**Vertical cable duct with removable cover, for 42U cabinets**

**Who and why**
- Installers of network cabinets 800 mm wide need to keep patch cords tidy and hidden beside the 19-inch rails.
- Cords are changed while the rack runs.

**Fit**
- Height: inside 42 rack units (EIA-310, 1866.9 mm), also while the cover comes off.
- At most 90 mm wide and 65 mm deep, everything included.
- Mounts on an upright with one line of M6 fixing points, 44.45 mm apart. At least three are free; which ones varies.
- At most 4.5 kg, so that one person can hold and fix it.

**Cords**
- 40 cords of 6 mm at the fullest point.
- From any height, a way in or out within 30 mm up or down. Also ways to rear, roof and floor.
- A plug of 15 x 15 mm (booted RJ45, duplex LC) must pass an opening that already holds 24 cords.
- No edge may cut a jacket.

**Loads**
- 10 kg of cords hanging in the duct.
- 50 N of cords pressing on the cover, anywhere, without lasting bend.

**Service**
- Cover off towards the aisle with one common hand tool and no loose parts. It stays up by itself before it is secured.
- Only one flank may be within reach, left or right.

**Safety**
- All metal bonded to the cabinet, at most 0.1 ohm, without an earth lead.

**Business**
- 2,000 a year.
- Factory cost at most €20. Tooling must pay back within the first year.
- Made by our sheet-metal shop: sheets up to 2000 x 1000 mm, and no welder available for this line.

## Design

**What the brief asks of the structure**

The hanging load is 100 N of cords plus about 43 N of duct, so 143 N on as few as three M6 screws. The cover sees 50 N outward at any point, including its ends. The service rules are as demanding as the loads: one reachable flank, no loose parts, and no headroom above 42U.

**Decisions**

1. **A U-shaped channel with a separate flat cover.**
   - The channel's web goes against the upright and its open side faces the aisle, so the whole bundle is in reach once the cover is off.
   - The channel is 65 mm wide and 55 mm deep. With cover and screw heads the duct measures 81.0 x 56.5 mm. Ten millimetres more either way would give 91.0 mm of width or 66.5 mm of depth, both over the limit.
   - The length is 1866.1 mm, 0.8 mm under 42 units. That fits a 2000 mm sheet in one piece, with no joint.

2. **Closed windows in the walls, not open fingers.**
   - Open slots would save threading the plug, but would leave tongues 38 mm wide standing free for 47 mm. A hand's 50 N at the tip gives 6 × 50 × 42 / (40 × 1.2²) = 219 MPa in the rounded root, above the 200 MPa I assume for mild steel.
   - Closed windows leave an unbroken strip 17 mm high along the free edge, which also carries the cover's fixings.
   - Each wall has 19 windows, 60 x 30 mm, 98 mm apart. The bridges are 38 mm and the end posts 21 mm, so no height is more than 21 mm from an opening.
   - Corners are rounded to 9 mm to spare the jackets.

3. **Web openings and mounting holes share the web.**
   - Thirteen windows of 100 x 35 mm lead to the rear. The 37 mm bridges between them take cable ties. A notch 24 mm deep at each end helps cords turn to roof or floor.
   - Two rows of 6.6 mm holes, 47 mm apart, repeat every 44.45 mm. Any free fixing point will do, on either row.
   - Each hole leaves 2.7 mm to the window and 3.2 mm to the start of the bend, both over two sheet thicknesses.

4. **Mild steel DC01, 1.2 mm for the channel and 1.5 mm for the cover.**
   - Soft aluminium of about 100 MPa would need √2 times the thickness for the same bending strength, so 1.7 mm and 2.1 mm. It would be lighter, but costs several times as much per kilogram, and the €20 limit matters more than mass here.
   - The cover needs the thicker sheet. At 1.2 mm I estimate its first yield at about 58 N for a bundle pressing near one end, but below 50 N if it all sits on the top 100 mm. Strength goes with thickness squared, so 1.5 mm makes it (1.5/1.2)² = 1.56 times as strong, for 0.45 kg and under 1 mm more width and depth.
   - With the channel at 1.5 mm too, the duct would weigh about 4.7 kg, over the limit.
   - The thicker cover may still yield under 50 N on its top 100 mm: the sum only puts first yield there below 50 × 1.56 = 78 N. That load counts as missed until a sample takes it without lasting bend.

5. **The cover is held along one edge only.**
   - Clamping both edges would be stiffer, but needs a key on both flanks, and only one may be in reach.
   - One lip therefore hangs on five M6 screws 450 mm apart. The other is plain and passes outside the opposite wall's screw heads.
   - Both walls carry five screws and the slots are symmetrical. Turned end for end, the cover hangs on the other wall. The hand is chosen before the duct is mounted.

6. **T slots, not plain notches.**
   - A notch open to the lip's edge would let the cover fall towards the aisle as soon as the screws are slack.
   - Each slot is 20 x 7 mm with a 7 mm mouth in the middle. The cover drops 7 mm and a finger 3.8 mm wide sits behind each shank.
   - Two turns free the lip. The screws keep 3.4 mm of thread and stay in place. The cover is then lifted 7 mm against its coated weight of 22 N and drawn off foot first.
   - At 1840 mm long, the cover still ends 13 mm below the duct's top when lifted.

7. **Room for the plain lip.**
   - The heads on its side stand 5.5 mm off the wall and the lip's inner face 7.5 mm, so there is 2 mm of play.
   - Walls standing open by one degree each take 2 × 47.5 × tan 1° = 1.66 mm; the rest is for the coat.
   - Button heads, 3.3 mm high, save 2.7 mm a side over M6 cylinder heads.

8. **Blind rivet nuts for the threads.**
   - A 1.2 mm wall is little more than one pitch of M6, and weld nuts need the welder we don't have.
   - The nuts sit 7.5 mm from the free edge. That is low, but it lets the slotted lip end 2.2 mm short of the windows.

9. **Earthing through the fixings.** The path runs from lip through toothed washer, screw, rivet nut and wall to the cabinet's screws, at whatever height they sit. Each contact is masked from the coat.

**Making, at 2,000 a year**

- **Channel:** turret punched, five blanks to a sheet. Its 147 cut-outs use only four shapes, and the end notches are the web window run off the blank. A dedicated die at, say, €50,000 would add €25 to each piece in the first year.
- **Cover:** laser-cut, since it has only five slots and two small holes.
- **Bending:** two bends each on a press brake, all with a 1.3 mm inside radius. An 8 mm die reaches 4 mm from the bend line; the nearest cut-outs, in the cover's lips, are 4.3 mm away. The channel's legs are shorter than its web is wide, which leaves room for the punch.
- **Finish:** deburr, then powder coat in light grey. The cover hangs by two 3 mm holes in its plain lip. Mask the rivet nuts' holes, a full-length strip of the web's inside along each row of mounting holes, and both faces of the lip round each slot. With the web bare at its end holes only, a duct with no free fixing point there would go unearthed. The strips let a cabinet screw at any height earth it; the price is more tape and more bare steel.
- **Bought:** ten M6 flat-head steel rivet nuts; ten M6 x 12 button head screws with captive toothed washers.

**Assembly**

1. Set the ten rivet nuts from outside, after coating.
2. Tighten five screws into one wall.
3. Lay the cover on with its plain lip over those heads.
4. Put the other five screws through the slots and tighten to 4 N m. That clamps with about 4 / (0.2 × 0.006) = 3.3 kN each.

**Check against the brief**

| Target | Verdict |
|---|---|
| Inside 1866.9 mm, also in service | Met: 1866.1 mm; the cover stays within it |
| 90 x 65 mm | Met: 81.0 x 56.5 mm; 83.0 mm wide with the screws slack |
| 4.5 kg | To be weighed: 4.22 kg, about 4.35 kg coated, and sheet at the thick end of its tolerance could use up the last 0.15 kg and more, so the order must cap it at 0.15 / 4.13 = 3.6% over nominal thickness |
| Any three M6 points | Met for mounting; see bonding |
| 40 cords | Met: ten columns by five rows, clear of nuts and cabinet screw heads |
| Opening within 30 mm; rear, roof, floor | Met: 21 mm at worst; web windows and open ends |
| Plug past 24 cords | Met: the cords fill about 36 mm of the 60 mm window |
| No cutting edges | To be tested on coated samples |
| 10 kg of cords | Met: if one screw took all 143 N, bearing is 143 / (6 × 1.2) = 20 MPa. On three neighbouring points the load, about 29 mm off the web, pulls an end screw with 143 × 29 / 88.9 = 47 N; over a 10 mm head that bends the web to 6 × 47 × 6.5 / (10 × 1.2²) = 127 MPa, under the 200 MPa assumed |
| 50 N on the cover, anywhere | Missed with all of it on the top 100 mm, until a sample takes it: a spot beside the end washer may yield. Elsewhere to be tested |
| Cover service | Met: 4 mm hex key, five screws that stay in, either flank |
| 0.1 ohm | To be tested, with the cabinet's screws at mid-height and in the end holes |
| €20, tooling payback | Not costed; served by mild steel, standard tools and no welding. Sheet, bought parts, shop time and masking have to be priced before release |

**Weak spots still open**

- The cover's free edge lifts under 50 N near an end: about 4 mm, by an estimate for 1.2 mm sheet. It has 12.8 mm of overlap, nearly all of which that sheet would use up if the 50 N sat on the top 100 mm. The 1.5 mm cover lifts less, but the walls give as well, so the press test has to show how much.
- The rivet nuts are nearer the edge than their makers advise, so they need a pull and torque test. If they fail it, the row must move farther in, and the cover's slots and lips and the walls' windows with it.
- With the cover off, a hard squeeze, estimated at 85 N, bends the walls. The brief names no such load; the buyer has yet to say whether installers will squeeze harder.
- If every bend is at its limit, the cover springs the walls in slightly as it goes on.

The model below has no firmer hold for the cover's ends, such as a second screw beside each end one. Whether they need it has to be worked out from the press test on the top 100 mm, which holds up the release.

design.py (build123d, millimetres) builds the pieces and their assembly, and ends with product, the parts list, where each made piece names the folder of its shop programs. Its other words: bodies: what moves as one, the first standing still; joins: how the copies of a body hold; joints: a tree, each at 0 in the pose drawn; after: joints that move first; holds_by: the pair that keeps a setting, or hand, or load; lifted: off the floor for this move; stops: copies that meet at the end of a range; order: each copy with the way it comes from, and how far; show: about six seconds of the product at work; stands: false if it is held, hung or bolted down; mounted: what a wall, door or bench holds; set: formed after fitting; comes_out: pulls right out; carries: the load of its use; yearly: how many are made in a year; spec: the ratings, loads, sizes and flows of such a product; turn: leaves its place by turning; tools: tool points with their payload.

FILE: design.py
"""In the cabinet it stands upright, with -y down."""
from build123d import *


UNIT, UNITS = 44.45, 42  # EIA-310 rack unit
LENGTH = UNIT * UNITS - 0.8  # EIA-310 clearance to the neighbours
SHEET, COVER_SHEET, BEND_R = 1.2, 1.5, 1.3  # the channel's sheet, the cover's, and the inside of every bend

# Channel
WIDTH, DEPTH = 65, 55
WINDOW_R = 9
WEB_WINDOW_L, WEB_WINDOW_W, WEB_PITCH, WEB_WINDOWS = 100, 35, 137, 13
WALL_WINDOW_L, WALL_WINDOW_W, WALL_PITCH, WALL_WINDOWS = 60, 30, 98, 19
WALL_WINDOW_Z = 32  # from the wall's free edge
MOUNT_D, MOUNT_SPAN = 6.6, 47  # ISO 273 clearance for the cabinet's M6 screws, one pair a rack unit
NUT_HOLE, NUT_Z = 9, 7.5  # the rivet nut's hole, 9 +0.1
NUT_PITCH, NUTS = 450, 5  # in each wall

# Rivet nut M6, as set
THREAD, THREAD_PITCH = 6, 1
FLANGE_D, FLANGE_T = 13, 1.5
COLLAR_D, COLLAR_T = 12, 1.7
BODY_D, NECK_D, NUT_REACH, NUT_THREAD_L, NUT_END_R, KNURLS = 8.9, 7.2, 9.4, 6.5, 0.6, 24

# Button head screw ISO 7380 M6x12, tightened to 4 N m
HEAD_D, HEAD_H, HEAD_RIM, CROWN_D, DOME_R = 10.5, 3.3, 0.5, 4.8, 6
SOCKET_AF, SOCKET_DEPTH, SCREW_L = 4, 2.1, 12
SLACK_TURNS, OUT_TURNS = 2, 6  # to free the cover, and to leave the nut

# Its captive toothed washer, pressed flat, locks it and earths the cover: the lip round each slot, the nuts' holes
# and the web's inside along both rows of mounting holes are masked to bare metal
WASHER_D, WASHER_T, TEETH, TOOTH_L = 11, 0.7, 12, 1.4

# Cover: the left lip hangs on five screws by T slots, and they clamp it to the nuts' flanges. The plain right lip hides
# the heads of its side; turned end for end, the cover hangs on those, so the key can work from either side.
HEAD_PLAY = 2  # between those heads and the lip: room for the coat and for the brake's angles
LEFT_X = -(WIDTH / 2 + FLANGE_T + COVER_SHEET)  # outside of each lip
RIGHT_X = WIDTH / 2 + FLANGE_T + WASHER_T + HEAD_H + HEAD_PLAY + COVER_SHEET
COVER_WIDTH, COVER_LENGTH = RIGHT_X - LEFT_X, 1840
RIGHT_LIP, LEFT_LIP, LIP_R = 14.3, 16.3, 1
SCREW_Z = COVER_SHEET + NUT_Z
DROP = 7  # from a slot's mouth to its seat: the cover hangs so far below the channel's middle
SLOT_W, SLOT_L = THREAD + 1, THREAD + 2 * DROP
HOOK_D, HOOK_Z, HOOK_SPAN = 3, 7, 1550  # holes in the right lip to hang it in the coating line
COVER_SWING = 3  # degrees by which its foot is drawn out

ON_BASE = (Align.CENTER, Align.MIN)


def u_section(width, height, sheet):
    """A bent U with its back on the x axis."""
    with BuildSketch() as section:
        Rectangle(width, height, align=ON_BASE)
        fillet(section.vertices().group_by(Axis.Y)[0], BEND_R + sheet)
        with Locations((0, sheet)):
            RectangleRounded(width - 2 * sheet, 2 * height, BEND_R, align=ON_BASE, mode=Mode.SUBTRACT)
    return section.sketch


def t_slot():
    """A slot about the origin, with a round-cornered mouth that opens through the lip's edge."""
    with BuildSketch() as slot:
        SlotOverall(SLOT_L, SLOT_W)
        Rectangle(SLOT_W, LEFT_LIP - SCREW_Z, align=ON_BASE)
        with Locations((0, LEFT_LIP - SCREW_Z)):
            Rectangle(SLOT_L, SLOT_W, align=ON_BASE)
        fillet(slot.vertices().filter_by_position(Axis.X, -SLOT_W / 2, SLOT_W / 2), LIP_R)
    return slot.sketch


def make_channel():
    with BuildPart() as channel:
        with BuildSketch(Plane.XZ):
            with Locations(Location((0, DEPTH), 180)):
                add(u_section(WIDTH, DEPTH, SHEET))
        extrude(amount=LENGTH / 2, both=True)
        with BuildSketch(Plane.XY.offset(DEPTH)):
            with GridLocations(0, WEB_PITCH, 1, WEB_WINDOWS + 2):  # the outer two run out as the end notches
                RectangleRounded(WEB_WINDOW_W, WEB_WINDOW_L, WINDOW_R)
            with GridLocations(MOUNT_SPAN, UNIT, 2, UNITS):
                Circle(MOUNT_D / 2)
        extrude(amount=-SHEET, mode=Mode.SUBTRACT)
        with BuildSketch(Plane.YZ):
            with Locations((0, WALL_WINDOW_Z)), GridLocations(WALL_PITCH, 0, WALL_WINDOWS, 1):
                RectangleRounded(WALL_WINDOW_L, WALL_WINDOW_W, WINDOW_R)
            with Locations((0, NUT_Z)), GridLocations(NUT_PITCH, 0, NUTS, 1):
                Circle(NUT_HOLE / 2)
        extrude(amount=WIDTH / 2, both=True, mode=Mode.SUBTRACT)
    return channel.part


def make_cover():
    with BuildPart() as cover:
        with BuildSketch(Plane.XZ):
            with Locations(((LEFT_X + RIGHT_X) / 2, 0)):
                add(u_section(COVER_WIDTH, LEFT_LIP, COVER_SHEET))
            with Locations((RIGHT_X, RIGHT_LIP)):
                Rectangle(COVER_SHEET, LEFT_LIP, align=(Align.MAX, Align.MIN), mode=Mode.SUBTRACT)
        extrude(amount=COVER_LENGTH / 2, both=True)
        fillet(cover.edges().filter_by(Axis.X).filter_by_position(Axis.Z, SCREW_Z, 2 * LEFT_LIP), LIP_R)
        with BuildSketch(Plane.YZ):
            with Locations((0, SCREW_Z)), GridLocations(NUT_PITCH, 0, NUTS, 1):
                add(t_slot())
        extrude(amount=LEFT_X, mode=Mode.SUBTRACT)
        with BuildSketch(Plane.YZ):
            with Locations((0, HOOK_Z)), GridLocations(HOOK_SPAN, 0, 2, 1):
                Circle(HOOK_D / 2)
        extrude(amount=RIGHT_X, mode=Mode.SUBTRACT)
    return cover.part


def make_rivet_nut():
    """The flange seats on the wall at z = 0; the neck is folded to a collar behind the sheet."""
    with BuildPart() as nut:
        Cylinder(BODY_D / 2, NUT_REACH, align=(Align.CENTER, Align.CENTER, Align.MAX))
        fillet(nut.faces().sort_by(Axis.Z)[0].edges(), NUT_END_R)
        with BuildSketch():
            with PolarLocations(BODY_D / 2, KNURLS):
                Rectangle(0.3, 0.5)
        extrude(amount=2 * NUT_END_R - NUT_REACH, mode=Mode.SUBTRACT)
        with BuildSketch(Plane.XZ) as neck:
            Rectangle(FLANGE_D / 2, FLANGE_T, align=Align.MIN)
            Rectangle(NUT_HOLE / 2, SHEET, align=(Align.MIN, Align.MAX))
            with Locations((0, -SHEET)):
                Rectangle(COLLAR_D / 2, COLLAR_T, align=(Align.MIN, Align.MAX))
            fillet(neck.vertices().group_by(Axis.X)[-2] + neck.vertices().group_by(Axis.X)[-1].sort_by(Axis.Y)[-1:], 0.6)
        revolve(axis=Axis.Z)
        with Locations((0, 0, FLANGE_T)):
            CounterBoreHole(THREAD / 2, NECK_D / 2, FLANGE_T + NUT_REACH - NUT_THREAD_L)
    return nut.part


def make_screw():
    """The head's underside is at z = 0, with the captive washer below it."""
    with BuildPart() as screw:
        with BuildSketch(Plane.XZ):
            with BuildLine():
                Polyline((CROWN_D / 2, HEAD_H), (0, HEAD_H), (0, -SCREW_L), (THREAD / 2, -SCREW_L),
                         (THREAD / 2, 0), (HEAD_D / 2, 0), (HEAD_D / 2, HEAD_RIM))
                RadiusArc((CROWN_D / 2, HEAD_H), (HEAD_D / 2, HEAD_RIM), DOME_R)
            make_face()
        revolve(axis=Axis.Z)
        chamfer(screw.faces().sort_by(Axis.Z)[0].edges(), 0.6)
        with BuildSketch(Plane.XY.offset(HEAD_H)):
            RegularPolygon(SOCKET_AF / 2, 6, major_radius=False)
        extrude(amount=-SOCKET_DEPTH, mode=Mode.SUBTRACT)
        with BuildSketch():
            Circle(WASHER_D / 2)
            with PolarLocations(WASHER_D / 2, TEETH):
                Rectangle(2 * TOOTH_L, WASHER_T, mode=Mode.SUBTRACT)
        extrude(amount=-WASHER_T)
    return screw.part


# Seats of the rivet nuts on the outside of the walls, z outward: the right wall first
SEATS = [Location((side * WIDTH / 2, (i - (NUTS - 1) / 2) * NUT_PITCH, SCREW_Z), (0, side * 90, 0))
         for side in (1, -1) for i in range(NUTS)]
# The screws are tight on the flanges at the right, and on the cover's lip at the left
HEAD_SEATS = [FLANGE_T + WASHER_T] * NUTS + [FLANGE_T + COVER_SHEET + WASHER_T] * NUTS

if __name__ == "__main__":
    rivet_nut, screw = make_rivet_nut(), make_screw()
    assembly = Compound(children=[
        Location((0, 0, COVER_SHEET)) * make_channel(),  # Channel-1
        Location((0, -DROP, 0)) * make_cover(),  # Cover-1
        *[seat * rivet_nut for seat in SEATS],  # Rivet nut
        *[seat * Pos(0, 0, height) * screw for seat, height in zip(SEATS, HEAD_SEATS)],  # Screw
    ])

nuts = [f"Rivet nut-{i + 1}" for i in range(2 * NUTS)]
screws = [f"Screw-{i + 1}" for i in range(2 * NUTS)]
clamps = {f"clamp {i + 1}": NUTS + i for i in range(NUTS)}  # the left wall's screws
slack, tight = (dict.fromkeys(clamps, turns * 360) for turns in (SLACK_TURNS, 0))

product = {
    "name": "Vertical 42U cable organizer",
    "yearly": 2000,
    "pieces": {
        "Channel": {"folder": "channel", "material": "steel DC01", "finish": "#c3c5bc paint"},
        "Cover": {"folder": "cover", "material": "steel DC01", "finish": "#c3c5bc paint"},
        "Rivet nut": {"bought": "blind rivet nut M6, flat head, sheet 0.5-3, steel", "material": "zinc steel",
                      "finish": "zinc steel", "grams": 4.3, "set": True,
                      "threads": [{"male": False, "d": THREAD, "pitch": THREAD_PITCH,
                                   "from": [0, 0, NUT_THREAD_L - NUT_REACH], "to": [0, 0, -NUT_REACH]}]},
        "Screw": {"bought": f"button head socket screw M{THREAD}x{SCREW_L} with captive toothed washer, 8.8, zinc plated",
                  "material": "zinc steel", "finish": "zinc steel", "grams": 4.3,
                  "threads": [{"male": True, "d": THREAD, "pitch": THREAD_PITCH,
                               "from": [0, 0, -WASHER_T], "to": [0, 0, -SCREW_L]}]},
    },
    "bodies": {"duct": ["Channel-1", *nuts, *screws[:NUTS]], "cover": ["Cover-1"],
               **{name: [screws[i]] for name, i in clamps.items()}},
    "joins": [[nut, "Channel-1", "crimp"] for nut in nuts],
    "joints": [
        *[{"name": name, "type": "screw", "on": "duct", "moves": name, "at": list(SEATS[i].position), "axis": [-1, 0, 0],
           "pitch": THREAD_PITCH, "range": [0, OUT_TURNS * 360], "comes_out": True} for name, i in clamps.items()],
        {"name": "open", "type": "turn-slide", "on": "duct", "moves": "cover", "at": [0, COVER_LENGTH / 2, COVER_SHEET],
         "axis": [0, 1, 0], "about": [1, 0, 0], "range": {"slide": [0, 2 * DROP], "turn": [0, COVER_SWING]},
         "after": {**slack, "open.slide": DROP}, "lifted": True, "holds_by": ["Cover-1", "Screw-8"]},
    ],
    "stops": [*[{"joint": "open.slide", "at": end, "between": ["Cover-1", "Screw-8"]} for end in (0, 2 * DROP)],
              {"joint": "open.turn", "at": 0, "between": ["Cover-1", "Channel-1"]}],
    "order": [
        {"put": ["Channel-1"]},
        {"put": nuts[:NUTS], "from": [1, 0, 0], "travel": 20},
        {"put": nuts[NUTS:], "from": [-1, 0, 0], "travel": 20},
        {"put": screws[:NUTS], "from": [1, 0, 0], "travel": 20},
        {"put": ["Cover-1"], "from": [0, 0, -1], "travel": 30},
        {"put": screws[NUTS:], "from": [-1, 0, 0], "travel": 20},
    ],
    "show": [{"move": move, "seconds": seconds} for move, seconds in [
        (slack, 0.8), ({"open.slide": DROP}, 0.7), ({"open.turn": COVER_SWING}, 1.5),
        ({"open.turn": 0}, 1.5), ({"open.slide": 0}, 0.7), (tight, 0.8)]],
    "stands": False,
    "mounted": ["Channel-1"],
    "carries": [{"on": ["Channel-1"], "newtons": 100, "way": [0, -1, 0]},  # 10 kg of cords hanging in the upright duct
                {"on": ["Cover-1"], "newtons": 50, "way": [0, 0, -1]}],  # a bundle that bulges against the cover
    "spec": {"size": [COVER_WIDTH, LENGTH, DEPTH + COVER_SHEET], "grams": 4220, "watts": 0,
             "mates": [["Channel-1", "M6 clearance holes at 1U"]],
             # This is the cover's way off, to change cords; the duct itself is unscrewed from the cabinet
             "swap": {"pull": [0, 0, -1], "grip": "Cover-1", "release": "open", "tools": True, "undo": screws[NUTS:]}},
}
